We want to build our own food delivery robot for restaurants: a cylindrical waiter robot with three levels that carries dishes from the kitchen to the table. Our buyers are catering-equipment dealers who lease them out and do the servicing, so one technician has to be able to change the battery or get at the electronics on site, without laying it down. Think 200 a year. I'd like it to cost us no more than €4,500 to build, with €40,000 at most for tooling. We have our own assembly hall, machine shop, sheet-metal and plastics benches and printers, and the usual suppliers for castings, mouldings, extrusions, springs, gears, coatings and circuit boards.

It carries 10 kg a level. Dishes up to 320 mm across and 160 mm high go in from either side. It has to turn on the spot in a 700 mm aisle, stay under 1.35 m tall so staff can see over it, and weigh no more than 55 kg empty, so two people can lift it into a van. Speeds: 1 m/s forward on the level, 0.5 m/s on ramps up to 5°, 0.2 m/s backward. It must hold itself on those ramps with the power off, and stand fully loaded on a 10° tilt facing any way. Floors are tiled and often wet, with sills up to 10 mm. It runs an 8 hour shift and recharges overnight, in 8 hours, at our wall dock: a 5 A charger for 24 V packs, three sprung contacts 77, 90 and 103 mm above the floor, infrared beacon at 157 mm.

It mustn't hit chair legs, table tops or children, or drive off a stair. Staff pick the table on the robot itself, and need an emergency stop. With a flat battery they must still be able to wheel it aside. Soup gets spilled, so it has to wipe clean and keep liquid out of the electrics. And give it a friendly face, in our white and blue.

The designer's answer:

**What the aisle and the load ask for**

I put the empty robot at 45 kg. With 30 kg of food that is 75 kg, and I calculate with 78 to leave something for harness and growth. On a 5° ramp 78 kg pulls downhill with 78 × 9.81 × sin 5° = 67 N. Setting off uphill at 0.5 m/s² adds 39 N, and rolling resistance of 2% about 15 N: 121 N in all.

Turning on the spot in 700 mm decides the wheels. Driving at the back is simpler to balance, but a Ø500 body that turns about an axle 150 mm behind its middle sweeps 2 × (250 + 150) = 800 mm. So the two driven wheels stand on the middle line across the body, 368 mm apart, with one Ø75 swivel castor ahead and one behind. The widest thing is then the eyes, which sweep 611 mm.

**Wheels that keep their grip**

Four wheels on a rigid plate would leave a driven one hanging on an uneven floor. The castors therefore set the body's height, and each drive wheel sits on a trailing arm, pressed down by a spring. The spring gives 44 mm × 1.7 N/mm = 75 N, at 163 mm from the pivot against 108 mm for the axle, so 113 N at the tyre. The wheel's own weight brings that to about 140 N. Shims trim it by 5 N each.

Geared motors would need room beside the wheel that the shaft clamp and brake want. I buy 24 V hub motors with brakes: 160 rpm on 120 mm is 1 m/s. The ramp needs 121 N × 0.06 m / 2 = 3.6 N m a wheel, against 4.5 rated. Their two 6002 bearings are good for over 2 kN and see a few hundred newtons. The 3 N m brakes close without current and hold 2 × 3 / 0.06 = 100 N against the 67. A lever behind each wheel releases its brake by hand when the battery is flat.

The main castors lie on the centre line and do nothing against roll. The springs alone give about 260 N m/rad, and the laden body, with its centre of mass near 0.5 m, needs 380 just to stand up. So an anti-roll bar joins the arms. It lies on the pivots' own axis, so travel only twists it. At 390 N m/rad it gives 390 × (368 / 108)² = 4,500 N m/rad in roll. Even with the wheels held at opposite 5° stops it would carry 68 N m, or 347 MPa in its Ø10 waist, against some 520 MPa in shear for 42CrMo4, quenched and tempered. The arms and forks are milled from 6061: at 400 of each a year, a casting tool isn't worth it.

**A tall body on a small diamond**

With the castors trailing inward, the edge of the wheels' diamond is only 118 mm from the middle. Rigid, that tips at about 13° laden, and earlier once the springs give. A base wider than the body would catch on chair legs. Instead, four Ø40 castors hang near the rim, 3 mm off the floor. They don't take load from the drive wheels on the level, and touch at 1.4° of lean. Each is rated at 1,000 N, more than the laden robot weighs. They move the nearest edge out to about 155 mm, now nearly straight ahead or behind.

For the same reason the base plate is 5 mm steel and the battery lies low, while the decks above are aluminium.

**Seeing all round through a slot**

A lidar on the roof misses chair legs, and one in the front skirt sees half the room. I cut the body right through at 186 to 224 mm and hang the lidar's head in the gap. Four Ø25 posts on a 180 mm radius hide 8° each. They carry everything above: a push of 80 N at the cap, a metre higher, puts about 220 N on a post, or 2.5 MPa in its thinnest section. They are hollow, and the cables cross the slot inside them.

Four downward sensors look out through the same slot, at the floor 570 mm beyond the castors. Nine infrared rangers cover the skirt. Table tops and seats lie above all of these, so a depth camera sits behind each eye. A rubber bumper with a ribbon switch is the last resort.

**Three levels and what drips off them**

The side openings are 368 mm wide. Clear heights are 236, 212 and 187 mm from the bottom up. The two upper shelves are clear acrylic, 10 mm thick. Across 388 mm between supports, 100 N in the middle bends one by 1 to 2 mm; at 5 mm thickness it would be eight times that. Even a strip only 79 mm wide, as far apart as the screws at each end, would see 100 × 388 / 4 / (79 × 10² / 6) = 7.4 MPa, and acrylic breaks at about 70. The lowest level is a tray without a hole, sealed to the tube, so spills stop there and not in the electronics below.

**Covers the tooling money allows**

An injection mould for a Ø500 tube 675 mm high would take the whole €40,000. The cylindrical covers are therefore 3 mm ABS, laser cut and bent hot over a form. Only the double-curved pieces (rim, shoulder, tube foot, cap, tray and roof housing) are vacuum formed, on cheap one-sided tools. Moulding is kept for small pieces in number, such as the sensor windows, 2,000 a year, and for the bumper. Oddly shaped sensor holders are printed in nylon. Decks, bridges and brackets are laser-cut sheet, bent where needed. A welded frame would need a fixture, and machining afterwards to bring its faces true; flat plates on turned spacers are true as cut.

ABS grows more than the aluminium frame. The tube hangs from the roof plate and its foot slides over the lit ring at the waist.

**Power and stopping**

The robot draws 85 W, so a shift takes 680 Wh; a 24 V, 30 Ah pack holds 720. The stop button, the bumper, a brake lever or the controller's watchdog cuts the drives and the brakes' current through relays, whatever the software does.

**Putting it together, and getting back in**

Assembly goes upward from the base plate: castors, the axle as one unit, motor driver, battery deck, lower drum, slot, electronics bay, waist. Tube and face are bonded on a bench and lowered on. The upper frame goes down inside, then tray, shelves, roof and cap. The bar lines up the forks as they are bolted down; the arms are pinched to it last, lying level, so that it isn't twisted at rest. For service, the battery slides out backward through a door with the robot on its wheels, after the door's four screws and plug, and the pack's two screws and plug. A hatch above it, 210 × 137 mm clear, opens the bay.

**Check against the brief**

- Aisle: met, 611 mm swept, but open again with the wider foot below. Height: met, 1,198 mm over the stop button.
- Mass: 45 kg is an estimate, to be weighed; wider foot, castor brakes and larger pack add to it.
- Dishes: met; the tightest level has 187 mm. 10 kg a level: met with the load in the middle of a shelf; near an opening, where the shelf overhangs its four supports, to be tested.
- Speeds and ramps: met on motor torque, but the wider foot asks for more travel at the drive wheels. On wet tile, with friction taken as 0.4, forward thrust presses the trailing arms down, so the tyres hold 2 × 0.4 × 140 / (1 - 0.4 × 80 / 108) = 159 N against the 121.
- Holding on 5°: met on dry floors, 100 N against 67. On wet tile, facing downhill, the arms are lifted instead, and the tyres slip at 112 / (1 + 0.4 × 80 / 108) = 86 N. That is enough if the friction is really 0.4; to be tested.
- 10° tilt, laden: missed without chocks when it faces up or down the slope, since 133 N pull it downhill and the brakes hold 100 N. With chocks I estimate that it stays upright to 13° the weakest way, with the springs giving; to be tested. Both main castors need parking brakes, since on wet tile the tyres leave 133 - 86 = 47 N unheld; their hand release has to be worked out.
- 10 mm sills: to be tested. They are mapped when the robot is set up, and the controller crosses them squarely at 0.3 m/s. On a sill the drive wheels have to rise 10 mm, but the arms stop them at 9.4, so they need more travel upward too. A front castor stopped dead at 1 m/s can overturn the laden robot. The wider foot below cures that: 1 m/s lifts it by 1² / (2 × 9.81) = 51 mm at most, and tipping then takes √(500² + 248²) - 500 = 58 mm.
- Stairs: stopping from 1 m/s on wet tile takes 78 × 1² / (2 × 86) = 0.45 m. Of the 570 mm seen, that leaves 0.12 s to react, and only 0.02 s once the wider foot puts the castors 248 - 155 = 93 mm further out. To be tested. Near mapped stairs the controller therefore holds it to 0.5 m/s, which stops it on the level in 78 × 0.5² / (2 × 86) = 0.11 m. Down a wet 5° ramp that would take 78 × 0.5² / (2 × (86 - 67)) = 0.51 m, so on ramps near stairs, and wherever it has lost its place and can't tell a ramp from the level, the limit is 0.2 m/s, for 0.08 m. Both limits miss the speeds asked for: either the drop sensors must see further, or the buyer has to agree, which is still open.
- Chairs, tables, children: missed when backing, since both depth cameras look ahead and the bumper covers only the front half, so nothing senses a table top behind. A rear depth camera must be added. Ahead, sensor cover to be tested.
- Shift: missed with an aged pack, to be tested with a new one. The robot shuts down at 5% of the charge, so a new pack gives 684 Wh / 85 W = 8.0 h, with nothing in hand. With a fifth lost to age it gives 547 Wh / 85 W = 6.4 h. The pack must grow: at that age it takes at least 680 / (0.95 × 0.8 × 24) = 37.3 Ah, for which room has to be found. The 85 W must be measured before its size is fixed.
- Recharge: 30 Ah / 5 A = 6 h plus the taper at the end, or 7.5 h plus taper for 37.3 Ah; to be tested, with computer and panel off, as their 25 W would take 1 A of the 5. Dock heights: met; the contacts have to follow the wider foot outward.
- Emergency stop, table choice on the touch panel, battery and bay access: met. Wheeling aside: met, but open again with the castor brakes.
- Spills: to be tested.
- Face and colours: met.
- Cost and tooling: not costed; parts and tools have to be priced before release. Bent and formed covers, flat decks and bought drives serve them.

One weakness I can't accept: a hard shove at the cap, about 50 N when empty, tips a body this tall and narrow. All castors must stand further out, under a wider foot: against the 80 N that the posts are reckoned for, the nearest edge has to lie 155 × 80 / 50 = 248 mm from the middle. Four in a square would then sweep over 2 × 248 × √2 = 701 mm, so the aisle takes more of them, and chair legs and the drop sensors' view have to be worked out again. The main castors' wheels, swivelled outward, would reach 248 + 2 × 20 + 75 / 2 = 326 mm, past the bumper at 259 and the charging contacts at 253, so both must move out with the foot. Arms and anti-roll bar need more travel: where a 5° ramp begins, the drive wheels have to drop at least 248 × tan 5° / 2 = 10.8 mm, and now they can drop 108 × sin 5° = 9.4 mm.

The model below still has the narrow foot, castors without brakes and the 30 Ah pack, and doesn't show the speed limits for sills and stairs. Wider foot, longer wheel travel, rear camera, castor brakes and larger pack all come before its release, the foot with a push test, and so does a test of the speed limits on wet tile.

design.py (build123d, millimetres) builds the pieces and their assembly, and ends with product, the parts list, where each made piece names the folder of its shop programs. Its other words: bodies: what moves as one, the first standing still; joins: how the copies of a body hold; joints: a tree, each at 0 in the pose drawn; stops: copies that meet at the end of a range; rolls: how it runs on the floor; springs: their two ends; cables: drawn only; order: each copy with the way it comes from, and how far; show: about six seconds of the product at work; along: threaded on before the wire is fixed; carries: the load of its use; yearly: how many are made in a year; spec: the ratings, loads, sizes and flows of such a product; drives: what moves each axis; tools: tool points with their payload. Part 1 of 4:

FILE: design.py
"""Cylindrical three-level restaurant delivery robot. The face looks toward -x; angles run from the rear (+x) toward +y."""
from functools import cache
from math import asin, cos, degrees, radians, sin, sqrt, tan

from build123d import *


# Covers
BODY_R = 250
SKIN = 3                    # ABS sheet, bent hot over a form
FORMED = 2.5                # vacuum-formed ABS, as it comes off the tool
TRIM_GAP = 0.1              # between a formed shell and its neighbour
LINER_T = 2
SKIN_IN = BODY_R - SKIN
RIM_Z, RIM_ROUND, RIM_IN = 44.5, 12, 216
LOWER_Z, LOWER_TOP = 65, 187
MIDDLE_Z, SHOULDER_Z, WAIST_Z = 226, 376, 424
COVE_R, COVE_Z, NECK_R, SHOULDER_IN, SHOULDER_ROUNDS = 229, 390, 224.5, 205, (4.5, 24, 6)
SHOULDER_LAP = 10           # the shoulder ends inside the middle drum
DIFFUSER_R = 222.5
BOWL_Z, BOWL_ROUND = 437, 30
BOWL_IN, DIFFUSER_TOP = DIFFUSER_R + 1, BOWL_Z + 6      # the bowl slides over the diffuser, so that the tube is free to grow
TUBE_Z, CAP_Z, TOP_Z = 476, 1151, 1181
CAP_CHAMFER, CAP_ROUNDS = 22.5, (54, 19)
OPENING_W, OPENING_Z, OPENING_TOP, OPENING_ROUND = 368, 499, 1139, 57
JOINT_LAP = 10
HEADER_W, HEADER_ARC, HEADER_PITCH, HEADER_PILOT = 14, 70, 20, (2.6, 7.5)       # rails behind the openings' upper edges
HATCH_ARC, HATCH_GAP = 60, 0.5              # service hatch and battery door in the backs of the drums
JAMB_ARC, JAMB_T = 9, 3
HATCH_JAMB, DOOR_JAMB = (126, 100), (60, 40)        # height and screw spacing
LOWER_SEAM = 20             # the lower drum's seam lies under the battery door
BUMPER_Z, BUMPER_TOP, BUMPER_PROUD, BUMPER_HOOK = 45.5, 76, 9, 6
RAIL_Z, RAIL_H, RAIL_STEM, RAIL_T, RAIL_ARC = 61, 20, 15, 3, 169        # T-rail that carries the bumper
RAIL_ANGLES = [180 + side * a for a in (16, 50, 80) for side in (1, -1)]
SWITCH_H, SWITCH_T, SWITCH_LEAD = 12, 3, 93                             # ribbon switch, and the angle at which its lead goes in

# Face
OVAL_W, OVAL_H, OVAL_Z, OVAL_SEAM, OVAL_LAP = 330, 608, 804, 8, 12
MOUTH_Z, MOUTH_W, MOUTH_BAR, MOUTH_T = 735, 150, 11, 1
STITCH_PITCH, STITCH_H, STITCH_W, STITCH_LEAN = 55, 47, 6, 4
EYE_Y, EYE_Z, EYE_D, EYE_BORE, EYE_FRONT = 89, 929, 108, 90, 266
EYE_SEAT_D, EYE_SEAT = 100, 10
EYE_RIM, LENS_D, LENS_T, LENS_CROWN = 6, 90, 3, 2
EYE_SCREW_Z = (EYE_D + EYE_BORE) / 4
EYE_ANGLE = degrees(asin(EYE_Y / BODY_R))
EYE_ROUND, EYE_THREAD = 5, 10
RING_SPIGOT, RING_WALL, LENS_LEDGE = EYE_SEAT_D / 2 - 0.1, 2.5, 3
GRUB_Z, GRUB_L = -4.5, 4                    # two set screws hold each ring
EYE_BOARD_BORE, EYE_PLUG, LAMP_LEAD_D = 60, 36, 10      # the camera looks through the lamp board, whose plug lies toward the cheek
LENS_SEAT = EYE_RIM - LENS_T - 0.5

# Depth cameras behind the lenses
CAMERA, CAMERA_PLATE, CAMERA_SCREWS = (52, 14, 16), (10, 32, 2), 24
CAMERA_BASE, CAMERA_APERTURE, CAMERA_FIELD = 40, 6, (100, 75)       # from sender to receiver; their diameter; degrees across and high
CAMERA_TILT, CAMERA_GAP, CAMERA_RISE = 20, 6, 4     # it looks ahead and down; its face lies so far behind the lens and above the eye's axis
HOOD_D, HOOD_H, HOOD_T = 82, 32, 7.5
USB_SHELL, USB_BODY = (8.25, 2.4, 6.5), (12.35, 6.5, 22)            # USB Type-C plug, with the largest overmould that the standard allows
MOUNT_W, MOUNT_WINDOW, MOUNT_SPIGOT = 28, (14, 8.5, 1), (21, 17)
CAMERA_X = CAMERA_GAP - EYE_FRONT - LENS_SEAT
CAMERA_HOLE_Z = EYE_Z + CAMERA_RISE + (-CAMERA_X - (BODY_R - SKIN / 2) * cos(radians(EYE_ANGLE))) * tan(radians(CAMERA_TILT))      # where the plug crosses the face

# Sensor windows: angle, height, shims behind the drum
WINDOW_W, WINDOW_H, WINDOW_Z, WINDOW_PITCH, WINDOW_PROUD = 48, 24, 140, 30, 3
DOCK_WINDOW_Z = 157
FRONT_WINDOWS = [(180 + k * WINDOW_PITCH, WINDOW_Z, int(abs(k) == 3)) for k in range(-3, 4)]
PALE_WINDOWS = [(a, WINDOW_Z, 2) for a in (45, -45)]
DOCK_WINDOW = (0, DOCK_WINDOW_Z, 0)
WINDOWS = [*FRONT_WINDOWS, *PALE_WINDOWS, DOCK_WINDOW]
WINDOW_WALL, WINDOW_FLANGE = 2, (68, 32)
RANGER_HOLES, RANGER_SEAT = 58, 11          # screw spacing; depth of the bosses behind the drum
RANGER, RANGER_LENS, RANGER_LENSES, BAFFLE_T = (30, 14, 11.5), 10, 14, 4      # body; diameter and spacing of its lenses; their foam baffle
CONTACT_ZS, CONTACT_H, CONTACT_PROUD = (77, 90, 103), 6, 3
CONTACT_W, CONTACT_BACK, CONTACT_SCREWS = 70, 241, 36
CONTACT_THREADS = (CONTACT_SCREWS / 2, 0, -CONTACT_SCREWS / 2)      # the outer two hold a strip, the middle one is its terminal
CARRIER_BACK, TERMINAL_WINDOW = 236, (24, 8)

# Load levels
SHELF_TOPS, SHELF_T, SHELF_R, EDGE_LIGHT = (720, 942), 10, 241, 4
SHELF_HOLE, SLEEVE_D, SLEEVE_HEAD = 9, 7, (16, 1.2)     # the screws tighten on sleeves, round which the acrylic can move 1 mm
SHELF_WASHER_T, SHELF_WASHER_SQUEEZE = 1, 0.2
SLEEVE_L = SHELF_T + SHELF_WASHER_T - SHELF_WASHER_SQUEEZE
LINER_R, LINER_APEX, LINER_ARC = 430, 215, 21.5     # the liners leave a crescent for uprights, brackets and cables
LINER_X = LINER_APEX - LINER_R
TRAY_H, TRAY_SLOPE, TRAY_ROUND, TRAY_CORNER, MAT_R, MAT_T = 20, 25, 10, 60, 180, 2      # the tray's wall lies below the sills
TRAY_REACH, SEAL_ARC = LINER_R + 4, 101     # it passes under the liners, and is sealed to the tube between them
LINER_PLAY = 0.5                            # to tray, shelves and roof
LINER_LIFT = TRAY_H + LINER_PLAY            # what runs down a liner drips into the tray
HOUSING_X, HOUSING_Y, HOUSING_Z, HOUSING_FLANGE = 176, 250, 1129, 20
HOUSING_SCREWS = (HOUSING_X + HOUSING_FLANGE + 2, 200)

# Top of the cap
STOP_X, STOP_HEAD, STOP_H = 178, 32, 17
STOP_HOLE, STOP_NOTCH, STOP_OVER_NOTCH = 22.3, 3.2, 24.1    # IEC 60947-5-1 panel hole, 22 mm, with its key notch
BUTTONS, BUTTON_HOLE = [(160, 55), (160, -55)], 16.2        # brake release and power
PANEL_X, PANEL_Y, PANEL_DEEP, PANEL_EARS = 140, 210, 44, (100, 226)     # 8 inch touch panel
PANEL_ROUND, PANEL_JOINT, PANEL_LEDGE, PANEL_THREAD = 8, 3, 6, 8        # the cap lies on its ledge, and sealant fills the joint
SPEAKERS, SPEAKER_D, SPEAKER_SCREWS = [(-150, 60), (-150, -60)], 50, 62

# Frame
DECK, THIN_DECK, DECK_R = 5, 3, 246.5
BASE_Z, BASE_T, BASE_R = 55, 5, 246
BASE_TOP = BASE_Z + BASE_T
SLOT_Z, SLOT_TOP = 186, 224
BAY_Z = SLOT_TOP + DECK
WAIST_PLATE_TOP, WAIST_PLATE_R = WAIST_Z - FORMED, 220
FLOOR_TOP, FLOOR_R = 469, 243.5
ROOF_Z = 1149
ROOF_TOP = ROOF_Z + THIN_DECK
POST_CIRCLE, POST_D, POST_THREAD, POST_PITCH, POST_END, POST_BORE = 180, 25, 20, 1.5, 17, 14
SPACER_D, SPACER_XY, SPACER_THREAD = 20, 140, 18
WAIST_CIRCLE, GROMMET_D = 180, 30
UPRIGHT, UPRIGHT_ANGLE, UPRIGHT_THREAD = 20, 5.5, 20    # 20 x 20 profile, slot 6
SLOT_MOUTH, SLOT_LIP, SLOT_INSIDE, SLOT_DEPTH, UPRIGHT_CORE = 6.2, 1.8, 11, 6, 4.2
BRACKET_W, BRACKET_LEG, BRACKET_T, BRACKET_HOLE = 20, 36, 5, 24
UPRIGHT_R = LINER_R + BRACKET_T + 0.2        # from a liner's centre to the faces of its uprights
LUG_W, LUG_H, LUG_WALL, LUG_BOSS, LUG_HOLE = 28, 24, 2.5, 7, 11     # LUG_HOLE: from the glued face
LUG_DEPTH, CLEAT_T = 17, 8
EDGE_BREAK = 0.3            # on the cut edges of base plate and slot ceiling, which the drawing leaves square
LUG_ANGLES = (32, 75, 135, -135, -75, -32)
EAR_W, EAR_THREAD = 14, (7.5, 9.5)          # the base plate's ears for the bumper rail
RIM_SCREW_R, RIM_ANGLES, SHOULDER_SCREW_R = 227, (20, 90, 160, -160, -90, -20), 211
CLEAR = {3: 3.4, 4: 4.5, 5: 5.5, 6: 6.6, 8: 9}      # ISO 273, medium
CORE = {2: 1.6, 3: 2.5, 4: 3.3, 5: 4.2, 6: 5}       # tap drills
CLINCH = {4: (5.4, 7.9, 2), 6: (8.7, 11, 4)}        # self-clinching nuts: hole, body, height
STANDOFF = {3: 4.2, 4: 7.1}
M5_THREAD = (13, 16)
BOSS_D, BOSS_H, BOSS_THREAD = 16, TOP_Z - FORMED - ROOF_TOP, 10
STOP_PROPS = [(STOP_X, 27), (STOP_X, -27)]  # bosses that take a blow on the stop button
SINK = 2.24                 # ISO 10642 head over thread

# Running gear
WHEEL_D, WHEEL_W, WHEEL_Y, HUB_D = 120, 42, 184, 96
AXLE_Z = WHEEL_D / 2
SHAFT_D, SHAFT_FLATS, SHAFT_OUT = 15, 13, 63.5      # hub motor's shaft
SHAFT_THREAD, SHAFT_WASHER = (12, 1.25, 11), (24, 13, 2.5)      # its end: size, pitch, length; ISO 7089 washer
BRAKE_D, BRAKE_DISC, BRAKE_ARMATURE, BRAKE_MAGNET = 76, 3, 3, 11        # its brake
BRAKE_HUB = (26, 4.2)                               # on the magnet's back, for the hand lever
LEVER_L, LEVER_W, LEVER_T, LEVER_KNOB, LEVER_REST, LEVER_THROW = 100, 12, 3, (10, 25), 5, 20
LEVER_WELL = (92, 37)
GUARD_SPAN, GUARD_H, GUARD_W, GUARD_SHEET, GUARD_SCREW_X = WHEEL_D + 16, 76, 46, 1.5, 80            # wheel guards
CASTOR_X, CASTOR_D, CASTOR_W, CASTOR_TRAIL = 175, 75, 28, 20
CASTOR_H, CASTOR_PLATE, CASTOR_HOLES, CASTOR_ROOM = 100, 64, 48, 61
BRIDGE_W, BRIDGE_T, BRIDGE_SPAN, BRIDGE_FOOT, BRIDGE_SCREWS = 70, 5, 132, 104, (44, 184)
ANTI_TIP_Y, ANTI_TIP_GAP, ANTI_TIP_ROOM = 125, 3, 21        # a small castor on either side of each main one, just off the floor; its notch in the rim
ANTI_TIP_D, ANTI_TIP_W, ANTI_TIP_TRAIL = 40, 18, 12         # from the side its wheel lies within the main castor's, which lifts it over a sill
ANTI_TIP_STEM, ANTI_TIP_COLLAR, ANTI_TIP_RACE = (8, 1.25, 16), (17, 4), (28, 3)     # thread, pitch and length; across flats and height; diameter and height

# Suspension
ARM_Y, ARM_W, ARM_BOSS, ARM_ROUND, ARM_NOSE = 124, 29.6, 14, 6, 19
PIVOT_X, PIVOT_Z, OUTER_PIVOT_D, INNER_PIVOT_D = -108, 80, 10, 14       # the ends of the anti-roll bar are the pivots
BUSH_WALL, BUSH_L, BUSH_FLANGE = 1, 10, 4           # ISO 3547 flanged bushes in 12 H7 and 16 H7; the flange's width from the bore
ARM_TOP = PIVOT_Z + ARM_BOSS
SPRING_X, TAIL_Z, TAIL_END, ROD_HOLE = 55, 80, 18, 16
SWING = 5                                           # 9.4 mm each way at the wheel
CLAMP_L, CLAMP_W, CLAMP_T, CLAMP_GAP, CLAMP_SCREWS = 48, 29, 8, 0.5, (26, 15)
CLAMP_TOP = AXLE_Z - SHAFT_FLATS / 2
FORK_L, FORK_W, FORK_EAR, FORK_FLOOR, FORK_SCREWS, FORK_ROUND = 40, 50, 9, 3.5, (26, 41), 12
ROD_D, ROD_TOP = 10, 114
SPRING_D, SPRING_WIRE, SPRING_COILS, SPRING_FREE, SPRING_FITTED = 30, 2.2, 6.5, 100, 56    # 1.7 N/mm; 140 N on each tyre
SHIM, SHIM_COUNT = (35, 25, 2), 2                   # DIN 988 rings set the preload: each gives 5 N at the tyre, and up to four fit
SPRING_TOP = ARM_TOP + SPRING_FITTED
SEAT_D, SEAT_T, SEAT_SPIGOT_D = 32, 4, 24
STOP_RING_D, STOP_RING_T = 22, 5
BAR_D, BAR_BLEND, BAR_PLAY = 10, 20, 0.04           # anti-roll bar of 390 N m/rad: its waist, the radius up to its journals, and their play
BAR_SQUARE, SQUARE_PLAY, SQUARE_TURN = 11, 0.03, 45     # its squares: across flats; play until pinched; they stand on a corner, so that the pinch grips all four flats
SQUARE_ROOT, SQUARE_CORNER, SQUARE_LEAD = 3, 1, 1       # radius where the flats end; radius in the arm's corners; lead-in
BAR_L = 2 * ARM_Y + FORK_W
PINCH_X, PINCH_PITCH, PINCH_SLIT = PIVOT_X - 11.5, 14, 1.6

# Electrics
BATTERY, BATTERY_PLAY, BATTERY_FACE = (300, 150, 55), 2, 3      # it slides out backward, over the rear castor
BATTERY_Z = CASTOR_H + BRIDGE_T + DECK
BATTERY_EAR_Y, BATTERY_SOCKET, XT60 = 87, (-57, 37), (24, 16, 8)    # the socket's y and height on the pack's face; the plug, of which a third goes in
BATTERY_DECK, DECK_WINDOW, DECK_WINDOW_X, DECK_SCREW_Y = (410, 196), (180, 124), 30, 48
DOOR_Z = BATTERY_Z - HATCH_GAP
STRAP_T, STRAP_W, STRAP_XS, STRAP_SCREW_Y, PAD_L, PAD_T, PAD_SQUEEZE = 1.5, 30, (-120, 20), 89, 60, 6, 2
LIDAR_W, LIDAR_BASE, LIDAR_HEAD_D, LIDAR_HEAD, LIDAR_HOLES = 56, 22, 44, 26, 43     # the head has to hang in the slot to scan
LIDAR_Z, LIDAR_SHEET, LIDAR_SCREWS = BAY_Z + LIDAR_BASE + 1, 2, (96, 36)
DROP_ANGLES, DROP_R, DROP_RISE, DROP_TILT = (18, -18, 198, 162), 190, 3, 22     # they look out through the lidar slot, at the floor 570 mm beyond the castors
DROP_HOLES, DROP_WALL, DROP_T, DROP_REACH, DROP_SCREW = 38, 5, 2, 54, (38, 33)  # their screw spacing; their brackets
DROP_NOTCH_W, DROP_NOTCH_R = 52, DROP_R - 8     # open to the ceiling's edge: a cone of 25 degrees from either lens meets nothing but the floor
DRIVER, DRIVER_AT, DRIVER_SCREWS = (150, 97, 31), (25, 0), (142, 60)
MOTOR_LEAD, HARNESS_D, CLIP_AT, CLIP_W, CLIP_T, CLIP_REACH = 6, 8, (48, 79), 10, 1, 10
GUARD_TOP = BASE_TOP + GUARD_H + GUARD_SHEET
COMPUTER, COMPUTER_AT, COMPUTER_SCREWS = (115, 107, 50), (-70, 97), (90, 119)
POWER_BOARD, POWER_AT = (150, 96), (70, -80)
CONTROL_BOARD, CONTROL_AT = (120, 90), (90, 78)
BOARD_T, BOARD_INSET, BOARD_ROUND, BOARD_LIFT, TERMINAL_PITCH = 1.6, 5, 3, 7, 7.5
MAIN_FUSE_AT = (37.6, 35.25)
POWER_PLUGS = {"battery": (62, 27), "drive": (-62, 27), "charge": (56, -40), "button": (40, -40), "monitor": (17, -29.5), "left brake": (26, -40), "right brake": (11, -40),
               "computer": (-2, -40), "panel": (-14, -40), "stop": (-26, -40), "control": (-48, -40)}
CONTROL_PLUGS = {"supply": (-36, -37), "can": (-15, -37), "fan": (-2, -37), "waist": (10, -37), "drops": (23, -37), "left shelves": (36, -37), "monitor": (-43, -26), "release": (-53, 14),
                 "computer": (-41, 33), "rangers": (-23, 37), "bumper": (-8, 37), "left eye": (5, 37), "right eye": (18, 37), "right shelves": (34, 37)}
FAN_W, FAN_T, FAN_SCREWS, FAN_AT = 60, 15, 50, (-85, -85)
RISER_X, RISER_Y = 225, 76                  # where the cables pass floor and roof behind a liner
RISER_NOTCH, RISER_INSET, GUARD_WALL, GUARD_T = (52, 30, 7), 11, 3, 5
GROMMET_AT = (60, 0)
SPEAKER_SEAT, GASKET_W, GASKET_T, GASKET_SQUEEZE = 25, 3, 3, 1

LOW = (Align.CENTER, Align.CENTER, Align.MIN)
HIGH = (Align.CENTER, Align.CENTER, Align.MAX)


def polar(r, angle):
    return r * cos(radians(angle)), r * sin(radians(angle))


def corners(dx, dy, at=(0, 0)):
    return [(at[0] + i * dx / 2, at[1] + j * dy / 2) for i in (-1, 1) for j in (-1, 1)]


def board_holes(size, at=(0, 0)):
    return corners(size[0] - 2 * BOARD_INSET, size[1] - 2 * BOARD_INSET, at)


def at_upright(inward=0.0, z=0.0):
    """Places on the four uprights, `inward` from their inner faces, with x pointing away from the load."""
    return [Rot(0, 0, end) * Pos(LINER_X, 0, z) * Rot(0, 0, side * UPRIGHT_ANGLE) * Pos(UPRIGHT_R - inward, 0, 0) for end in (0, 180) for side in (1, -1)]


def plan(places):
    return [(p.position.X, p.position.Y) for p in places]


POSTS = [polar(POST_CIRCLE, 90 * k) for k in range(4)]
SPACERS = corners(2 * SPACER_XY, 2 * SPACER_XY)
WAIST_SPACERS = [polar(WAIST_CIRCLE, 60 * k) for k in range(6)]
UPRIGHTS = plan(at_upright(-UPRIGHT / 2))
SHELF_SCREWS = plan(at_upright(BRACKET_HOLE))
DRUM_LUGS = [polar(SKIN_IN - LUG_HOLE, a) for a in LUG_ANGLES]
RIM_SCREWS = [polar(RIM_SCREW_R, a) for a in RIM_ANGLES]
SHOULDER_SCREWS = [polar(SHOULDER_SCREW_R, 30 + 60 * k) for k in range(6)]
HEADER_SCREWS = [polar(SKIN_IN - HEADER_W / 2, (k - 1.5) * HEADER_PITCH) for k in range(4)]
DROP_FEET = [Rot(0, 0, a) * Pos(DROP_R, 0, BAY_Z) for a in DROP_ANGLES]
DROP_SCREWS = plan([p * Pos(DROP_SCREW[0], side * DROP_SCREW[1]) for p in DROP_FEET for side in (1, -1)])
STRAP_SCREWS = [(x, side * STRAP_SCREW_Y) for x in STRAP_XS for side in (-1, 1)]
CASTOR_SCREWS = [at for x in (-CASTOR_X, CASTOR_X) for at in corners(CASTOR_HOLES, CASTOR_HOLES, (x, 0))]
ANTI_TIP_STEMS = corners(2 * CASTOR_X, 2 * ANTI_TIP_Y)
DECK_SCREWS = corners(2 * CASTOR_X, 2 * DECK_SCREW_Y)
BATTERY_BRACKET_SCREWS = [(BATTERY[0] / 2 - BRACKET_HOLE, side * BATTERY_EAR_Y) for side in (-1, 1)]
CLIP_SCREWS = [(CLIP_AT[0], side * (CLIP_AT[1] - CLIP_REACH)) for side in (-1, 1)]
GUARD_SCREWS = corners(2 * GUARD_SCREW_X, 2 * WHEEL_Y)
HARNESS_SCREWS = [(CLIP_AT[0], side * WHEEL_Y) for side in (-1, 1)]
BRIDGE_HOLES = [at for x in (-CASTOR_X, CASTOR_X) for at in corners(*BRIDGE_SCREWS, (x, 0))]
FORK_HOLES = [at for y in (-ARM_Y, ARM_Y) for at in corners(*FORK_SCREWS, (PIVOT_X, y))]
PINCH_HOLES = [(PINCH_X, side * PINCH_PITCH / 2) for side in (-1, 1)]
RODS = [(SPRING_X, -ARM_Y), (SPRING_X, ARM_Y)]
DRIVER_HOLES, BAY_SCREWS = corners(*DRIVER_SCREWS, DRIVER_AT), corners(*COMPUTER_SCREWS, COMPUTER_AT)
CEILING_TAPS = [*BAY_SCREWS, *DROP_SCREWS, *corners(FAN_SCREWS, FAN_SCREWS, FAN_AT), *corners(*LIDAR_SCREWS)]
BOARD_POSTS = [*board_holes(POWER_BOARD, POWER_AT), *board_holes(CONTROL_BOARD, CONTROL_AT)]
SPEAKER_HOLES = [(x, y + i * SPEAKER_SCREWS / 2) for x, y in SPEAKERS for i in (-1, 1)]


# ---------------------------------------------------------------- covers

def wall(radius, height, seam=0):
    """The outer face of a rolled shell."""
    return Rot(0, 0, seam) * Solid.make_cylinder(radius, height).faces().filter_by(GeomType.CYLINDER)[0]


def strip(outer, thickness, height, arc, middle=0):
    """Part of a ring round the z axis; its middle lies at the angle `middle`."""
    with BuildPart() as part:
        with BuildSketch(Plane.XZ.rotated((0, 0, middle - arc / 2))):
            with Locations((outer, 0)):
                Rectangle(thickness, height, align=(Align.MAX, Align.MIN))
        revolve(axis=Axis.Z, revolution_arc=arc)
    return part.part


def radial(angle, radius, z):
    """A place on a shell, with z pointing outward."""
    return Rot(0, 0, angle) * Pos(radius, 0, z) * Rot(0, 90, 0)


def looking(angle, radius, z, tilt=0):
    """A sensor's place: z points outward and `tilt` below level, and x lies level."""
    return Rot(0, 0, angle) * Pos(radius, 0, z) * Rot(0, 90 + tilt, 0) * Rot(0, 0, 90)


def formed_section(points, rounds, thickness=FORMED):
    """Half section of a formed shell: its show face runs through the points from the crown to the open edge, with rounded corners."""
    with BuildSketch(Plane.XZ) as section:
        with BuildLine():
            FilletPolyline(*points, radius=rounds)
            offset(amount=thickness, side=Side.LEFT if points[0][1] < points[-1][1] else Side.RIGHT)
        make_face()
    return section.sketch


def oval(grow, z, radius=BODY_R):
    """The face's outline, grown all round, as a prism toward the front that meets a shell of this radius."""
    with BuildPart() as prism:
        with BuildSketch(Plane.YZ):
            with Locations((0, z)):
                SlotOverall(OVAL_H + 2 * grow, (OVAL_W + 2 * grow) * radius / BODY_R, rotation=90)
        extrude(amount=-2 * BODY_R)
    return prism.part


def openings(z, radius=BODY_R):
    """The load openings, as a prism that meets a shell of this radius."""
    with BuildPart() as prism:
        with BuildSketch(Plane.XZ):
            with Locations((0, (OPENING_Z + OPENING_TOP) / 2 - z)):
                RectangleRounded(OPENING_W * radius / BODY_R, OPENING_TOP - OPENING_Z, OPENING_ROUND)
        extrude(amount=2 * BODY_R, both=True)
    return prism.part


def rail_seats(radius, z):
    """The bumper rail's screws lie level with the middle of the base plate; z is the height of the piece's origin."""
    return [radial(angle, radius, BASE_Z + BASE_T / 2 - z) for angle in RAIL_ANGLES]


RIM_LINE = [(RIM_IN, 0), (BODY_R - 0.6, 0), (BODY_R - 0.2, LOWER_Z - RIM_Z)]
SHOULDER_H, CAP_H = WAIST_Z - SHOULDER_Z, TOP_Z - CAP_Z
SHOULDER_LINE = [(SHOULDER_IN, SHOULDER_H), (NECK_R, SHOULDER_H), (COVE_R, COVE_Z - SHOULDER_Z), (SKIN_IN - 0.2, 4), (SKIN_IN, -SHOULDER_LAP)]
BOWL_LINE = [(0, 0), (BODY_R - 1.8, 0), (BODY_R, TUBE_Z - BOWL_Z)]
CAP_LINE = [(0, CAP_H), (BODY_R - CAP_CHAMFER, CAP_H), (BODY_R - 0.4, CAP_H - CAP_CHAMFER), (BODY_R, 0)]


@cache
def make_rim():
    with BuildPart() as rim:
        revolve(formed_section(RIM_LINE, RIM_ROUND), Axis.Z)
        split(bisect_by=Plane.XY.offset(LOWER_Z - RIM_Z - TRIM_GAP), keep=Keep.BOTTOM)
        with Locations((CASTOR_X, 0), (-CASTOR_X, 0)):
            Hole(CASTOR_ROOM, FORMED)
        with Locations(ANTI_TIP_STEMS):
            Hole(ANTI_TIP_ROOM, FORMED)
        with Locations(RIM_SCREWS):
            Hole(CLEAR[4] / 2, FORMED)
        with Locations(rail_seats(BODY_R, RIM_Z)):
            Hole(CLEAR[3] / 2, 2 * FORMED)
    return rim.part


def rail_outline(play=0.0):
    """Section of the bumper rail, in radius and height about its middle."""
    neck = BODY_R + RAIL_T / 2 - play
    half = [(BODY_R, RAIL_STEM / 2 + play), (neck, RAIL_STEM / 2 + play), (neck, RAIL_H / 2 + play), (BODY_R + RAIL_T, RAIL_H / 2 + play)]
    return [(r, -z) for r, z in half] + half[::-1]


@cache
def make_bumper_rail():
    """Screwed through the rim into the base plate, which takes the blows.."""
    with BuildPart() as rail:
        with BuildSketch(Plane.XZ.rotated((0, 0, 180 - RAIL_ARC / 2))):
            Polygon(*rail_outline(), align=None)
        revolve(axis=Axis.Z, revolution_arc=RAIL_ARC)
        with Locations(rail_seats(BODY_R + RAIL_T, RAIL_Z)):
            CounterSinkHole(CLEAR[3] / 2, 1.5 * SINK, 2 * RAIL_T, counter_sink_angle=90)
    return rail.part


@cache
def make_bumper():
    """Its two lips hook behind the rail's head, and a thin wall lies over the switch."""
    height, tip, middle = BUMPER_TOP - BUMPER_Z, BODY_R + BUMPER_PROUD, RAIL_Z - BUMPER_Z
    with BuildPart() as bumper:
        with BuildSketch(Plane.XZ):
            with BuildLine():
                FilletPolyline((BODY_R, height), (tip, height), (tip, 0), (BODY_R - BUMPER_HOOK, 0), radius=(7, 11))
                Polyline((BODY_R - BUMPER_HOOK, 0), (BODY_R, RIM_ROUND / 2), (BODY_R, height))
            make_face()
        revolve(axis=Axis.Z, revolution_arc=180)
        with BuildSketch(Plane.XZ.rotated((0, 0, 1))):      # channel, closed at both ends
            with Locations((0, middle)):
                Polygon(*rail_outline(0.1), align=None)
            with Locations((BODY_R + RAIL_T + 1, middle)):
                RectangleRounded(SWITCH_T + 2, SWITCH_H + 4, 1.5)
        revolve(axis=Axis.Z, revolution_arc=178, mode=Mode.SUBTRACT)
    return bumper.part


def window_holes(windows, foot):
    with BuildPart() as holes:
        for angle, z, _ in windows:
            with BuildSketch(Plane.YZ.rotated((0, 0, angle)).offset(BODY_R - 20)):
                with Locations((0, z - foot)):
                    SlotOverall(WINDOW_W + 1.2, WINDOW_H + 0.6)
            extrude(amount=30)
    return holes.part


@cache
def make_lower_drum():
    with BuildPart() as cutouts:
        add(window_holes(FRONT_WINDOWS + PALE_WINDOWS, LOWER_Z))
        with BuildSketch(Plane.YZ.offset(BODY_R - 20)):
            with Locations([(0, z - LOWER_Z) for z in CONTACT_ZS]):
                Rectangle(CONTACT_W + 1.6, CONTACT_H + 0.5)
        extrude(amount=30)
        with Locations((0, 0, DOOR_Z - LOWER_Z)):           # for the battery door
            add(strip(BODY_R + 10, 20, LOWER_TOP, HATCH_ARC))
        with BuildSketch(Plane.YZ.rotated((0, 0, SWITCH_LEAD)).offset(BODY_R - 20)):        # notch for the bumper's lead
            RectangleRounded(8, 10, 2)
        extrude(amount=30)
    with BuildPart() as drum:
        thicken(wall(BODY_R, LOWER_TOP - LOWER_Z, LOWER_SEAM) - cutouts.part, -SKIN)
    return drum.part


def hatch_seats(opening, spacing):
    return [radial(side * (HATCH_ARC / 2 - JAMB_ARC / 4), BODY_R, (opening + k * spacing) / 2) for side in (1, -1) for k in (1, -1)]


def jamb_seats(height, spacing):
    return [radial(JAMB_ARC / 4, SKIN_IN, (height + k * spacing) / 2) for k in (1, -1)]


MIDDLE_H, DOOR_H, LEAF_ARC = SHOULDER_Z - MIDDLE_Z, LOWER_TOP - DOOR_Z, HATCH_ARC - 2 * degrees(HATCH_GAP / BODY_R)
HATCH_SEATS, DOOR_SEATS = hatch_seats(MIDDLE_H, HATCH_JAMB[1]), hatch_seats(DOOR_H, DOOR_JAMB[1])


@cache
def make_middle_drum():
    """Bonded round the shoulder's skirt; the slot ceiling backs its lower edge."""
    return strip(BODY_R, SKIN, MIDDLE_H, 360 - HATCH_ARC, middle=180)


@cache
def make_hatch():
    """Opens the electronics bay: fuses, plugs, boards, fan, lidar and computer.."""
    with BuildPart() as hatch:
        add(strip(BODY_R, SKIN, MIDDLE_H - HATCH_GAP, LEAF_ARC))
        with Locations(HATCH_SEATS):
            CounterSinkHole(CLEAR[3] / 2, 1.5 * SINK, 2 * SKIN, counter_sink_angle=90)
    return hatch.part


@cache
def make_battery_door():
    """Carries the dock's window.."""
    with BuildPart() as leaf:
        with Locations((0, 0, HATCH_GAP)):
            add(strip(BODY_R + 10, 20, DOOR_H - HATCH_GAP, LEAF_ARC))
        add(window_holes([DOCK_WINDOW], DOOR_Z), mode=Mode.SUBTRACT)
    with BuildPart() as door:
        thicken(wall(BODY_R, 2 * DOOR_H, 180) & leaf.part, -SKIN)
        with Locations(DOOR_SEATS):
            CounterSinkHole(CLEAR[3] / 2, 1.5 * SINK, 2 * SKIN, counter_sink_angle=90)
    return door.part


def jamb(height, spacing):
    """One half is bonded behind a drum."""
    with BuildPart() as part:
        add(strip(SKIN_IN, JAMB_T, height, JAMB_ARC))
        with Locations(jamb_seats(height, spacing)):
            Hole(1.5, 2 * JAMB_T)
    return part.part


@cache
def make_hatch_jamb():
    return jamb(*HATCH_JAMB)


@cache
def make_door_jamb():
    return jamb(*DOOR_JAMB)


@cache
def make_shoulder():
    with BuildPart() as shoulder:
        revolve(formed_section(SHOULDER_LINE, SHOULDER_ROUNDS), Axis.Z)
        split(bisect_by=Plane.XY.offset(TRIM_GAP - SHOULDER_LAP))
        with Locations([(x, y, SHOULDER_H) for x, y in SHOULDER_SCREWS]):
            Hole(CLEAR[4] / 2, FORMED)
    return shoulder.part


@cache
def make_waist_diffuser():
    with BuildPart() as ring:
        thicken(wall(DIFFUSER_R, DIFFUSER_TOP - WAIST_Z), -SKIN)
    return ring.part


@cache
def make_bowl():
    # The tube's rounded foot is a piece of its own, with its seam filled and painted over
    with BuildPart() as bowl:
        revolve(formed_section(BOWL_LINE, BOWL_ROUND), Axis.Z)
        split(bisect_by=Plane.XY.offset(TUBE_Z - BOWL_Z - TRIM_GAP), keep=Keep.BOTTOM)
        Hole(BOWL_IN, 2 * FORMED)
    return bowl.part


@cache
def make_joint_strip():
    with BuildPart() as strip:
        thicken(wall(SKIN_IN, 2 * JOINT_LAP), -SKIN)
    return strip.part


@cache
def make_tube():
    with BuildPart() as tube:
        thicken(wall(BODY_R, CAP_Z - TUBE_Z) - openings(TUBE_Z) - oval(0, OVAL_Z - TUBE_Z), -SKIN)
    return tube.part


@cache
def make_header():
    """Bonded behind the upper edge of an opening and screwed under the roof plate: the tube hangs on it, and it bears a hand's pull.."""
    with BuildPart() as header:
        add(strip(SKIN_IN, HEADER_W, ROOF_Z - OPENING_TOP, HEADER_ARC))
        with Locations([(x, y, ROOF_Z - OPENING_TOP) for x, y in HEADER_SCREWS]):
            Hole(HEADER_PILOT[0] / 2, HEADER_PILOT[1])
    return header.part


@cache
def make_face_panel():
    with BuildPart() as holes:
        for side in (1, -1):
            with BuildSketch(Plane.YZ.rotated((0, 0, 180 + side * EYE_ANGLE)).offset(BODY_R - 20)):
                with Locations((0, CAMERA_HOLE_Z - OVAL_Z)):
                    RectangleRounded(MOUNT_SPIGOT[0] + 0.8, MOUNT_SPIGOT[1] + 0.6, 2)
                with Locations((0, EYE_Z - OVAL_Z)):
                    with Locations((0, EYE_SCREW_Z), (0, -EYE_SCREW_Z)):
                        Circle(CLEAR[4] / 2)
            extrude(amount=30)
            with BuildSketch(Plane.YZ.rotated((0, 0, 180 + side * degrees(asin((EYE_Y + EYE_PLUG) / BODY_R)))).offset(BODY_R - 20)):
                with Locations((0, EYE_Z - OVAL_Z)):
                    Circle(LAMP_LEAD_D / 2)
            extrude(amount=30)
    with BuildPart() as panel:
        thicken((Pos(0, 0, -OVAL_H) * wall(BODY_R, 2 * OVAL_H) & oval(-OVAL_SEAM, 0)) - holes.part, -SKIN)
    return panel.part


@cache
def make_face_frame():
    """Joins face and tube from behind, and is the floor of the seam between them. At the sides it backs the tube right up to the openings."""
    band = (Pos(0, 0, -OVAL_H) * wall(SKIN_IN, 2 * OVAL_H) & oval(OVAL_LAP, 0, SKIN_IN)) - oval(-OVAL_SEAM - OVAL_LAP, 0, SKIN_IN)
    with BuildPart() as frame:
        thicken(band - openings(OVAL_Z, SKIN_IN), -SKIN)
    return frame.part


@cache
def make_mouth():
    with BuildPart() as outline:
        with BuildSketch(Plane.YZ):
            SlotOverall(MOUTH_W, MOUTH_BAR)
            for k in (-1, 0, 1):
                with Locations((k * STITCH_PITCH, 0)):
                    SlotOverall(STITCH_H, STITCH_W, rotation=90 - k * STITCH_LEAN)
        extrude(amount=-2 * BODY_R)
    with BuildPart() as mouth:
        thicken(Pos(0, 0, -STITCH_H) * wall(BODY_R + MOUTH_T, 2 * STITCH_H) & outline.part, -MOUTH_T)
    return mouth.part


GRILLE = [(x + 8 * k, y) for x, y in SPEAKERS for k in range(-2, 3)]
GRILLE_SLOT, PANEL_CUTOUT = (26, 3.5), (PANEL_X + 2 * PANEL_JOINT, PANEL_Y + 2 * PANEL_JOINT, PANEL_ROUND + PANEL_JOINT)


@cache
def make_cap():
    with BuildPart() as cap:
        revolve(formed_section(CAP_LINE, CAP_ROUNDS), Axis.Z)
        split(bisect_by=Plane.XY.offset(TRIM_GAP))
        with BuildSketch(Plane.XY.offset(CAP_H)):
            RectangleRounded(*PANEL_CUTOUT)
            with Locations((STOP_X, 0)):
                Circle(STOP_HOLE / 2)
                with Locations((STOP_OVER_NOTCH - STOP_HOLE / 2 - STOP_NOTCH, 0)):
                    SlotOverall(2 * STOP_NOTCH, STOP_NOTCH)
            with Locations(BUTTONS):
                Circle(BUTTON_HOLE / 2)
            with Locations(GRILLE):
                SlotOverall(*GRILLE_SLOT, rotation=90)
        extrude(amount=-FORMED, mode=Mode.SUBTRACT)
    return cap.part


@cache
def make_panel_seal():
    """Bead between touch panel and cap, struck off flush, so that the top wipes clean. The two come off together.."""
    with BuildPart() as bead:
        with BuildSketch():
            RectangleRounded(*PANEL_CUTOUT)
            RectangleRounded(PANEL_X, PANEL_Y, PANEL_ROUND, mode=Mode.SUBTRACT)
        extrude(amount=-FORMED)
    return bead.part


@cache
def make_liner():
    """Hangs on the tongues of the shelf brackets, whose legs it hides; the shelves keep it there."""
    foot = FLOOR_TOP + LINER_LIFT
    height = ROOF_Z - foot - LINER_PLAY
    with BuildPart() as sheet:
        with BuildSketch():
            Polygon((0, 0), polar(2 * LINER_R, -LINER_ARC), polar(2 * LINER_R, LINER_ARC), align=None)
        extrude(amount=height)
        for side in (1, -1):
            with BuildSketch(Plane.YZ.rotated((0, 0, side * UPRIGHT_ANGLE)).offset(LINER_R - 20)):
                with Locations([(-1.5 * side, z - SHELF_T - foot) for z in SHELF_TOPS]):
                    Rectangle(BRACKET_W + 4.5, 2 * BRACKET_T, align=(Align.CENTER, Align.MAX))
            extrude(amount=30, mode=Mode.SUBTRACT)
            with BuildSketch(Plane.YZ.rotated((0, 0, side * LINER_ARC)).offset(LINER_R - 20)):     # for the shelf lights' leads
                with Locations([(0, z - SHELF_T / 2 - foot) for z in SHELF_TOPS]):
                    RectangleRounded(24, 8, 2)
            extrude(amount=30, mode=Mode.SUBTRACT)
    with BuildPart() as liner:
        thicken(Pos(0, 0, -1) * wall(LINER_R, height + 2, 180) & sheet.part, -LINER_T)
    return liner.part


@cache
def make_shelf():
    with BuildPart() as shelf:
        with BuildSketch():
            Circle(SHELF_R)
            for x in (LINER_X, -LINER_X):
                with Locations((x, 0)):
                    Circle(LINER_R - LINER_T - LINER_PLAY, mode=Mode.INTERSECT)
            with Locations(SHELF_SCREWS):
                Circle(SHELF_HOLE / 2, mode=Mode.SUBTRACT)
        extrude(amount=SHELF_T)
    return shelf.part


@cache
def make_shelf_sleeve():
    """Stands on the bracket and takes the screw's force."""
    with BuildPart() as sleeve:
        Cylinder(SLEEVE_D / 2, SLEEVE_L, align=LOW)
        chamfer(sleeve.edges().sort_by(Axis.Z)[0], 0.3)
        with Locations((0, 0, SLEEVE_L)):
            Cylinder(SLEEVE_HEAD[0] / 2, SLEEVE_HEAD[1], align=LOW)
        Hole(CLEAR[4] / 2)
    return sleeve.part


@cache
def make_shelf_washer():
    return ring(SLEEVE_HEAD[0], SHELF_HOLE - 1, SHELF_WASHER_T)


def tray_body(inset, height=TRAY_H):
    """The tray as a solid, `inset` inside its outer face, from its floor up to `height`."""
    grow = (height - TRAY_H) * tan(radians(TRAY_SLOPE)) - inset / cos(radians(TRAY_SLOPE))
    with BuildPart() as body:
        with BuildSketch(Plane.XY.offset(height)) as outline:
            Circle(FLOOR_R + grow)
            for x in (LINER_X, -LINER_X):
                with Locations(Pos(x, 0) * Rot(0, 0, 90)):
                    Circle(TRAY_REACH + grow, mode=Mode.INTERSECT)
            fillet(outline.vertices(), TRAY_CORNER + grow)
        extrude(amount=inset - height, taper=TRAY_SLOPE)
        fillet(body.edges().group_by(Axis.Z)[0], TRAY_ROUND - inset)
    return body.part


@cache
def make_tray():
    """Spill tray of the lowest level. It fills the floor, under the shelves' edges and both liners, has no hole, and is wiped out through the openings."""
    with BuildPart() as tray:
        add(tray_body(0))
        add(tray_body(FORMED), mode=Mode.SUBTRACT)
    return tray.part


@cache
def make_tray_seal():
    """Bead on the joint strip, between tray and tube.."""
    depth = FLOOR_TOP + TRAY_H - TUBE_Z - JOINT_LAP
    with BuildPart() as bead:
        with BuildSketch(Plane.XZ.rotated((0, 0, -SEAL_ARC / 2))):
            Polygon((FLOOR_R - depth * tan(radians(TRAY_SLOPE)), 0), (SKIN_IN, 0), (SKIN_IN, depth + 2), (FLOOR_R, depth), align=None)
        revolve(axis=Axis.Z, revolution_arc=SEAL_ARC)
    return bead.part


@cache
def make_mat():
    with BuildPart() as mat:
        Cylinder(MAT_R, MAT_T, align=LOW)
    return mat.part


HOUSING_DRAFT, HOUSING_CORNER = 8, 12

def housing_body(inset):
    """The roof housing as a solid, `inset` inside its show face, with its flange's face on z = 0."""
    depth, lean = ROOF_Z - HOUSING_Z, tan(radians(HOUSING_DRAFT))
    with BuildPart() as body:
        with BuildSketch(Plane.XY.offset(inset - depth)):
            RectangleRounded(HOUSING_X - 2 * inset * (1 - lean), HOUSING_Y - 2 * inset * (1 - lean), HOUSING_CORNER - inset)
        extrude(amount=depth - FORMED, taper=-HOUSING_DRAFT)
        fillet(body.edges().group_by(Axis.Z)[0], 6 - inset)
        root = body.edges().group_by(Axis.Z)[-1]
        with BuildSketch(Plane.XY.offset(inset - FORMED)):
            RectangleRounded(HOUSING_X + 2 * HOUSING_FLANGE + inset, HOUSING_Y + 2 * HOUSING_FLANGE + inset, HOUSING_CORNER)
        extrude(amount=FORMED)
        fillet([e for e in body.edges() if any((e.center() - r.center()).length < 0.01 for r in root)], 3 + inset)
    return body.part


@cache
def make_roof_housing():
    with BuildPart() as housing:
        add(housing_body(0))
        add(housing_body(FORMED), mode=Mode.SUBTRACT)
        with Locations(corners(*HOUSING_SCREWS)):
            Hole(CLEAR[4] / 2, FORMED)
    return housing.part


# ---------------------------------------------------------------- eyes and windows

GRUB_SEATS = [radial(angle, EYE_D / 2, GRUB_Z) for angle in (90, -90)]


@cache
def make_eye_barrel():
    """Axis along z, the front on z = 0; the saddle is deepest toward +x."""
    with BuildPart() as barrel:
        Cylinder(EYE_D / 2, 70, align=HIGH)
        Hole(EYE_BORE / 2)
        Hole(EYE_SEAT_D / 2, EYE_SEAT)
        chamfer(barrel.edges().group_by(Axis.Z)[-1], 0.5)
        with Locations((EYE_Y, 0, -EYE_FRONT)):
            Cylinder(BODY_R, 2 * EYE_D, rotation=(90, 0, 0), mode=Mode.SUBTRACT)
        with Locations(eye_screw_seats()):
            Cylinder(2, EYE_THREAD, align=LOW, mode=Mode.SUBTRACT)
            Cylinder(2, 1, align=HIGH, mode=Mode.SUBTRACT)
        with Locations(GRUB_SEATS):
            Hole(1.5, 2 * GRUB_L)
    return barrel.part


def eye_screw_seats():
    """On the saddle, with z pointing into the barrel."""
    return [Pos(EYE_Y, y, -EYE_FRONT) * Rot(0, -EYE_ANGLE, 0) * Pos(0, 0, BODY_R) for y in (EYE_SCREW_Z, -EYE_SCREW_Z)]


RING_DEEP = EYE_SEAT - BOARD_T - 0.2


@cache
def make_eye_ring():
    """Opal ring that the lamps light from behind; its spigot keeps their board in its seat."""
    inner, seat, ledge = RING_SPIGOT - RING_WALL, LENS_D / 2 + 0.05, LENS_D / 2 - LENS_LEDGE
    with BuildPart() as ring:
        with BuildSketch(Plane.XZ) as section:
            Polygon((inner, -RING_DEEP), (RING_SPIGOT - 0.5, -RING_DEEP), (RING_SPIGOT, 0.5 - RING_DEEP), (RING_SPIGOT, 0), (EYE_D / 2, 0), (EYE_D / 2, EYE_RIM),
                    (seat, EYE_RIM), (seat, LENS_SEAT), (ledge, LENS_SEAT), (ledge, 0), (inner, 0), align=None)
            fillet(section.vertices().group_by(Axis.Y)[-1].sort_by(Axis.X)[-1], EYE_ROUND)
        revolve(axis=Axis.Z)
    return ring.part


LENS_SPHERE = ((LENS_D / 2) ** 2 + LENS_CROWN ** 2) / (2 * LENS_CROWN)


@cache
def make_eye_lens():
    """Tinted with dyes that pass 940 nm, without pigment."""
    with BuildPart() as lens:
        with BuildSketch(Plane.XZ):
            with BuildLine():
                Polyline((0, LENS_T + LENS_CROWN), (0, 0), (LENS_D / 2, 0), (LENS_D / 2, LENS_T))
                RadiusArc((LENS_D / 2, LENS_T), (0, LENS_T + LENS_CROWN), -LENS_SPHERE)
            make_face()
        revolve(axis=Axis.Z)
    return lens.part


CAMERAS = [Pos(CAMERA_X, side * EYE_Y) * looking(180, 0, EYE_Z + CAMERA_RISE, CAMERA_TILT) * Pos(0, 0, -CAMERA[2]) for side in (-1, 1)]
HOODS = [Pos(0, side * EYE_Y) * looking(180, EYE_FRONT + LENS_SEAT - GASKET_T + GASKET_SQUEEZE, EYE_Z) for side in (-1, 1)]
CAMERA_FACE = Plane(HOODS[0].inverse() * CAMERAS[0]).offset(CAMERA[2])      # in a hood's coordinates


@cache
def make_camera_mount():
    """Wedge for the left eye, bonded to the face with its spigot in the hole."""
    robot = CAMERAS[0].inverse()
    with BuildPart() as mount:
        with BuildSketch():
            RectangleRounded(MOUNT_W, CAMERA_PLATE[1], 3)
        extrude(amount=-MOUNT_W)
        with Locations(robot * Pos(0, 0, EYE_Z)):
            Cylinder(BODY_R, EYE_D, mode=Mode.SUBTRACT)
        with BuildSketch(Plane(robot * looking(180 + EYE_ANGLE, SKIN_IN + 1, CAMERA_HOLE_Z))):
            RectangleRounded(*MOUNT_SPIGOT, 2)
        extrude(amount=SKIN)
        with BuildSketch():
            RectangleRounded(*MOUNT_WINDOW)
        extrude(amount=-MOUNT_W, mode=Mode.SUBTRACT)
        with GridLocations(0, CAMERA_SCREWS, 1, 2):
            Hole(0.9, 7)
    return mount.part


@cache
def make_right_camera_mount():
    return mirror(make_camera_mount(), Plane.YZ)


def camera_fields():
    """What the sender lights and the receiver sees, in a hood's coordinates."""
    reach = 2 * CAMERA_GAP
    with BuildPart() as fields:
        for side in (1, -1):
            for far in (0, reach):
                with BuildSketch(CAMERA_FACE.offset(far)):
                    with Locations((side * CAMERA_BASE / 2, 0)):
                        Rectangle(*(CAMERA_APERTURE + 0.5 + 2 * far * tan(radians(angle / 2)) for angle in CAMERA_FIELD))
            loft()
    return fields.part


def hood_outline():
    with BuildSketch() as outline:
        Circle(HOOD_D / 2)
        Rectangle(2 * HOOD_D, HOOD_H, mode=Mode.INTERSECT)
        fillet([v for v in outline.vertices() if abs(v.Y) > 1], 3)
    return outline.sketch


@cache
def make_camera_hood():
    """Matt black, on the camera's nose: sender and receiver each look through a funnel of their own. Its front lies on z = 0, square to the eye.."""
    with BuildPart() as hood:
        extrude(hood_outline(), -HOOD_T)
        with BuildSketch(CAMERA_FACE):
            SlotOverall(CAMERA[0] + 0.4, CAMERA[1] + 0.4)
        extrude(amount=-CAMERA[2], mode=Mode.SUBTRACT)
        add(camera_fields(), mode=Mode.SUBTRACT)
    return hood.part


@cache
def make_camera_baffle():
    """Squeezed between hood and lens, it keeps what the lens reflects out of the receiver.."""
    on_lens = GASKET_T - GASKET_SQUEEZE
    windows = offset(Pos(0, 0, -on_lens) * section(camera_fields(), Plane.XY.offset(on_lens)), 0.5)
    with BuildPart() as baffle:
        extrude(hood_outline() - windows, GASKET_T)
    return baffle.part


def round_the_drum(depth):
    """All that lies more than `depth` inside the drum's inner face, in a window's coordinates."""
    return Pos(0, 0, -SKIN_IN) * Rot(90, 0, 0) * Pos(0, 0, -50) * Solid.make_cylinder(SKIN_IN - depth, 100)


@cache
def make_sensor_window():
    """Looks along z; the origin lies on the drum's inner face. Dark and pale alike are tinted with dyes that pass 940 nm, without pigment."""
    reach = SKIN + WINDOW_PROUD
    with BuildPart() as cup:
        with BuildSketch(Plane.XY.offset(-3)):
            SlotOverall(WINDOW_W + 0.1, WINDOW_H + 0.1)
        extrude(amount=reach + 4, taper=1)
        add(round_the_drum(-reach), mode=Mode.INTERSECT)
        fillet(cup.faces().sort_by(Axis.Z)[-1].edges(), 1)
    with BuildPart() as room:
        with BuildSketch(Plane.XY.offset(-6)):
            SlotOverall(WINDOW_W - 2 * WINDOW_WALL + 0.2, WINDOW_H - 2 * WINDOW_WALL + 0.2)
        extrude(amount=reach + 6, taper=1)
        add(round_the_drum(WINDOW_WALL - reach), mode=Mode.INTERSECT)
        fillet(room.faces().sort_by(Axis.Z)[-1].edges(), 0.6)
    with BuildPart() as window:
        with BuildSketch():
            RectangleRounded(*WINDOW_FLANGE, 5)
        extrude(amount=-6)
        add(round_the_drum(0), mode=Mode.INTERSECT)
        add(cup.part)
        add(round_the_drum(WINDOW_WALL), mode=Mode.SUBTRACT)
        with Locations([(x, 0, -RANGER_SEAT) for x in (RANGER_HOLES / 2, -RANGER_HOLES / 2)]):
            Cone(2.3, 2.45, RANGER_SEAT - 3, align=LOW)
            Cylinder(0.95, RANGER_SEAT - 3.5, align=LOW, mode=Mode.SUBTRACT)
        add(room.part, mode=Mode.SUBTRACT)
    return window.part


@cache
def make_window_shim():
    """Sets a window back by the drum's thickness."""
    with BuildPart() as outline:
        with BuildSketch(Plane.YZ):
            RectangleRounded(*WINDOW_FLANGE, 5)
            SlotOverall(WINDOW_W + 1.2, WINDOW_H + 0.6, mode=Mode.SUBTRACT)
        extrude(amount=2 * BODY_R)
    with BuildPart() as shim:
        thicken(Pos(0, 0, -WINDOW_H) * wall(SKIN_IN, 2 * WINDOW_H, 180) & outline.part, -SKIN)
    return shim.part


@cache
def make_baffle():
    """Squeezed between a ranger and its window, it keeps the sender's light out of the receiver.."""
    with BuildPart() as baffle:
        with BuildSketch():
            RectangleRounded(*RANGER[:2], 3)
            with GridLocations(RANGER_LENSES, 0, 2, 1):
                Circle(RANGER_LENS / 2, mode=Mode.SUBTRACT)
        extrude(amount=BAFFLE_T)
    return baffle.part


def lug_outline():
    """Its back lies on the inside of a shell; the screw is at the origin."""
    with BuildSketch() as outline:
        with Locations((LUG_HOLE - LUG_DEPTH, 0)):
            Rectangle(2 * LUG_DEPTH, LUG_W, align=(Align.MIN, Align.CENTER))
        with Locations((LUG_HOLE - SKIN_IN, 0)):
            Circle(SKIN_IN, mode=Mode.INTERSECT)
    return outline.sketch


@cache
def make_lug():
    """Bonded inside the lower drum and screwed to the base plate.."""
    with BuildPart() as lug:
        extrude(lug_outline(), LUG_H, taper=0.5)
        with BuildSketch(Plane.XY.offset(LUG_WALL)):
            with Locations((LUG_HOLE - LUG_WALL - 0.3, 0)):
                RectangleRounded(2 * LUG_DEPTH, LUG_W - 2 * LUG_WALL, 1.5, align=(Align.MAX, Align.CENTER))
        extrude(amount=LUG_H, taper=-0.5, mode=Mode.SUBTRACT)
        with BuildSketch(Plane.XZ):
            Polygon((LUG_HOLE - LUG_DEPTH - 1, LUG_WALL + 1), (LUG_HOLE - LUG_WALL - 2, LUG_H), (LUG_HOLE - LUG_DEPTH - 1, LUG_H), align=None)
        extrude(amount=LUG_W, both=True, mode=Mode.SUBTRACT)
        fillet([e for e in lug.edges() if abs(e.center().Z - LUG_WALL) < 0.01 and e.center().X > 1 - LUG_HOLE / 2 and abs(e.center().Y) < LUG_W / 2 - 1], 0.7)
        Cone(5, 4.85, LUG_BOSS, align=LOW)
        fillet([e for e in lug.edges().filter_by(GeomType.CIRCLE) if abs(e.center().Z - LUG_WALL) < 0.01 and e.radius > 4], 0.7)
        Cone(CLEAR[4] / 2 - 0.04, CLEAR[4] / 2 + 0.04, LUG_BOSS, align=LOW, mode=Mode.SUBTRACT)
    return lug.part


@cache
def make_tube_cleat():
    """Bonded inside the tube and screwed under the roof plate.."""
    with BuildPart() as cleat:
        extrude(lug_outline(), CLEAT_T)
        Hole(2)
    return cleat.part


@cache
def make_cap_boss():
    """Bonded under the cap.."""
    with BuildPart() as boss:
        Cylinder(BOSS_D / 2, BOSS_H, align=LOW)
        add(blind_thread(4, BOSS_THREAD, BOSS_THREAD + 3), mode=Mode.SUBTRACT)
    return boss.part


@cache
def make_contact():
    """Charging strip; x runs from the robot's axis."""
    with BuildPart() as contact:
        with BuildSketch():
            with Locations((CONTACT_BACK, 0)):
                Rectangle(30, CONTACT_W, align=(Align.MIN, Align.CENTER))
            Circle(BODY_R + CONTACT_PROUD, mode=Mode.INTERSECT)
        extrude(amount=CONTACT_H)
        with Locations([Pos(CONTACT_BACK, y, CONTACT_H / 2) * Rot(0, 90, 0) for y in CONTACT_THREADS]):
            add(blind_thread(3, 7, 9), mode=Mode.SUBTRACT)
    return contact.part


@cache
def make_contact_carrier():
    """Insulates the three strips."""
    rows = [z - CONTACT_ZS[1] for z in CONTACT_ZS]
    with BuildPart() as carrier:
        with BuildSketch(Plane.YZ.offset(CARRIER_BACK)):
            RectangleRounded(CONTACT_W + 20, 2 * rows[-1] + 12, 4)
        extrude(amount=20)
        Cylinder(SKIN_IN, 100, mode=Mode.INTERSECT)
        with BuildSketch(Plane.YZ.offset(CONTACT_BACK)):
            with Locations([(0, z) for z in rows]):
                Rectangle(CONTACT_W + 0.6, CONTACT_H + 0.5)
        extrude(amount=20, mode=Mode.SUBTRACT)
        with BuildSketch(Plane.YZ.offset(CARRIER_BACK)):
            with Locations([(y, z) for z in rows for y in (CONTACT_SCREWS / 2, -CONTACT_SCREWS / 2)]):
                Circle(CLEAR[3] / 2)
            with Locations([(0, z) for z in rows]):
                SlotOverall(*TERMINAL_WINDOW)
        extrude(amount=20, mode=Mode.SUBTRACT)
    return carrier.part



def blind_thread(size, length, drilled):
    """What drill and tap take out, from z = 0 upward."""
    with BuildPart() as room:
        Cylinder(size / 2, length, align=LOW)
        Cylinder(CORE[size] / 2, drilled, align=LOW)
    return room.part


@cache
def make_base_plate():
    with BuildPart() as plate:
        with BuildSketch():
            Circle(BASE_R)
            with Locations([Rot(0, 0, a) * Pos(SKIN_IN, 0) for a in RAIL_ANGLES]):
                RectangleRounded(10, EAR_W, 1, align=(Align.MAX, Align.CENTER))
            with Locations((CASTOR_X, 0), (-CASTOR_X, 0)):
                Circle(CASTOR_ROOM, mode=Mode.SUBTRACT)
            for side in (1, -1):    # wells for the wheel, the brake, the shaft clamp, the motor's lead and the brake's lever
                for x, y, length, width in ((0, WHEEL_Y, WHEEL_D + 12, WHEEL_W + 8), (0, ARM_Y + ARM_W, BRAKE_D + 18, ARM_W), (-10, ARM_Y + 5, CLAMP_L + 38, ARM_W + 16),
                                            (7, CLIP_AT[1] + 17, 52, 52), (LEVER_L + 20 - LEVER_WELL[0] / 2, ARM_Y + (ARM_W + LEVER_WELL[1]) / 2, *LEVER_WELL)):
                    with Locations((x, side * y)):
                        RectangleRounded(length, width, 5, mode=Mode.SUBTRACT)
        extrude(amount=BASE_T)
        for places, d in ((ANTI_TIP_STEMS, CLEAR[8]), (SPACERS + RODS, CLEAR[6]), (FORK_HOLES, CLEAR[5]), (RIM_SCREWS, STANDOFF[4]), (BRIDGE_HOLES, 5),
                          (DRUM_LUGS + DRIVER_HOLES + CLIP_SCREWS + GUARD_SCREWS, 4)):
            with Locations(places):
                Hole(d / 2)
        with Locations([seat * Rot(180, 0, 0) for seat in rail_seats(SKIN_IN, BASE_Z)]):
            add(blind_thread(3, *EAR_THREAD), mode=Mode.SUBTRACT)
    return plate.part


@cache
def make_battery_deck():
    """Lies on both castor bridges, over their nuts. With the battery out, a hand reaches the driver's plugs through its window."""
    with BuildPart() as deck:
        with BuildSketch():
            RectangleRounded(*BATTERY_DECK, 20)
            with Locations((DECK_WINDOW_X, 0)):
                RectangleRounded(*DECK_WINDOW, 15, mode=Mode.SUBTRACT)
        extrude(amount=DECK)
        for places, d in ((CASTOR_SCREWS, CLINCH[6][1] + 2), (BATTERY_BRACKET_SCREWS, 5), (STRAP_SCREWS, 4)):
            with Locations(places):
                Hole(d / 2)
        with Locations([(x, y, DECK) for x, y in DECK_SCREWS]):
            CounterSinkHole(CLEAR[5] / 2, 2.5 * SINK, counter_sink_angle=90)
    return deck.part


@cache
def make_slot_floor():
    with BuildPart() as plate:
        Cylinder(DECK_R, DECK, align=LOW)
        with Locations(POSTS):
            Hole((POST_THREAD + 0.3) / 2)
        with Locations([(x, y, DECK) for x, y in SPACERS]):
            CounterSinkHole(CLEAR[6] / 2, 3 * SINK, counter_sink_angle=90)
    return plate.part
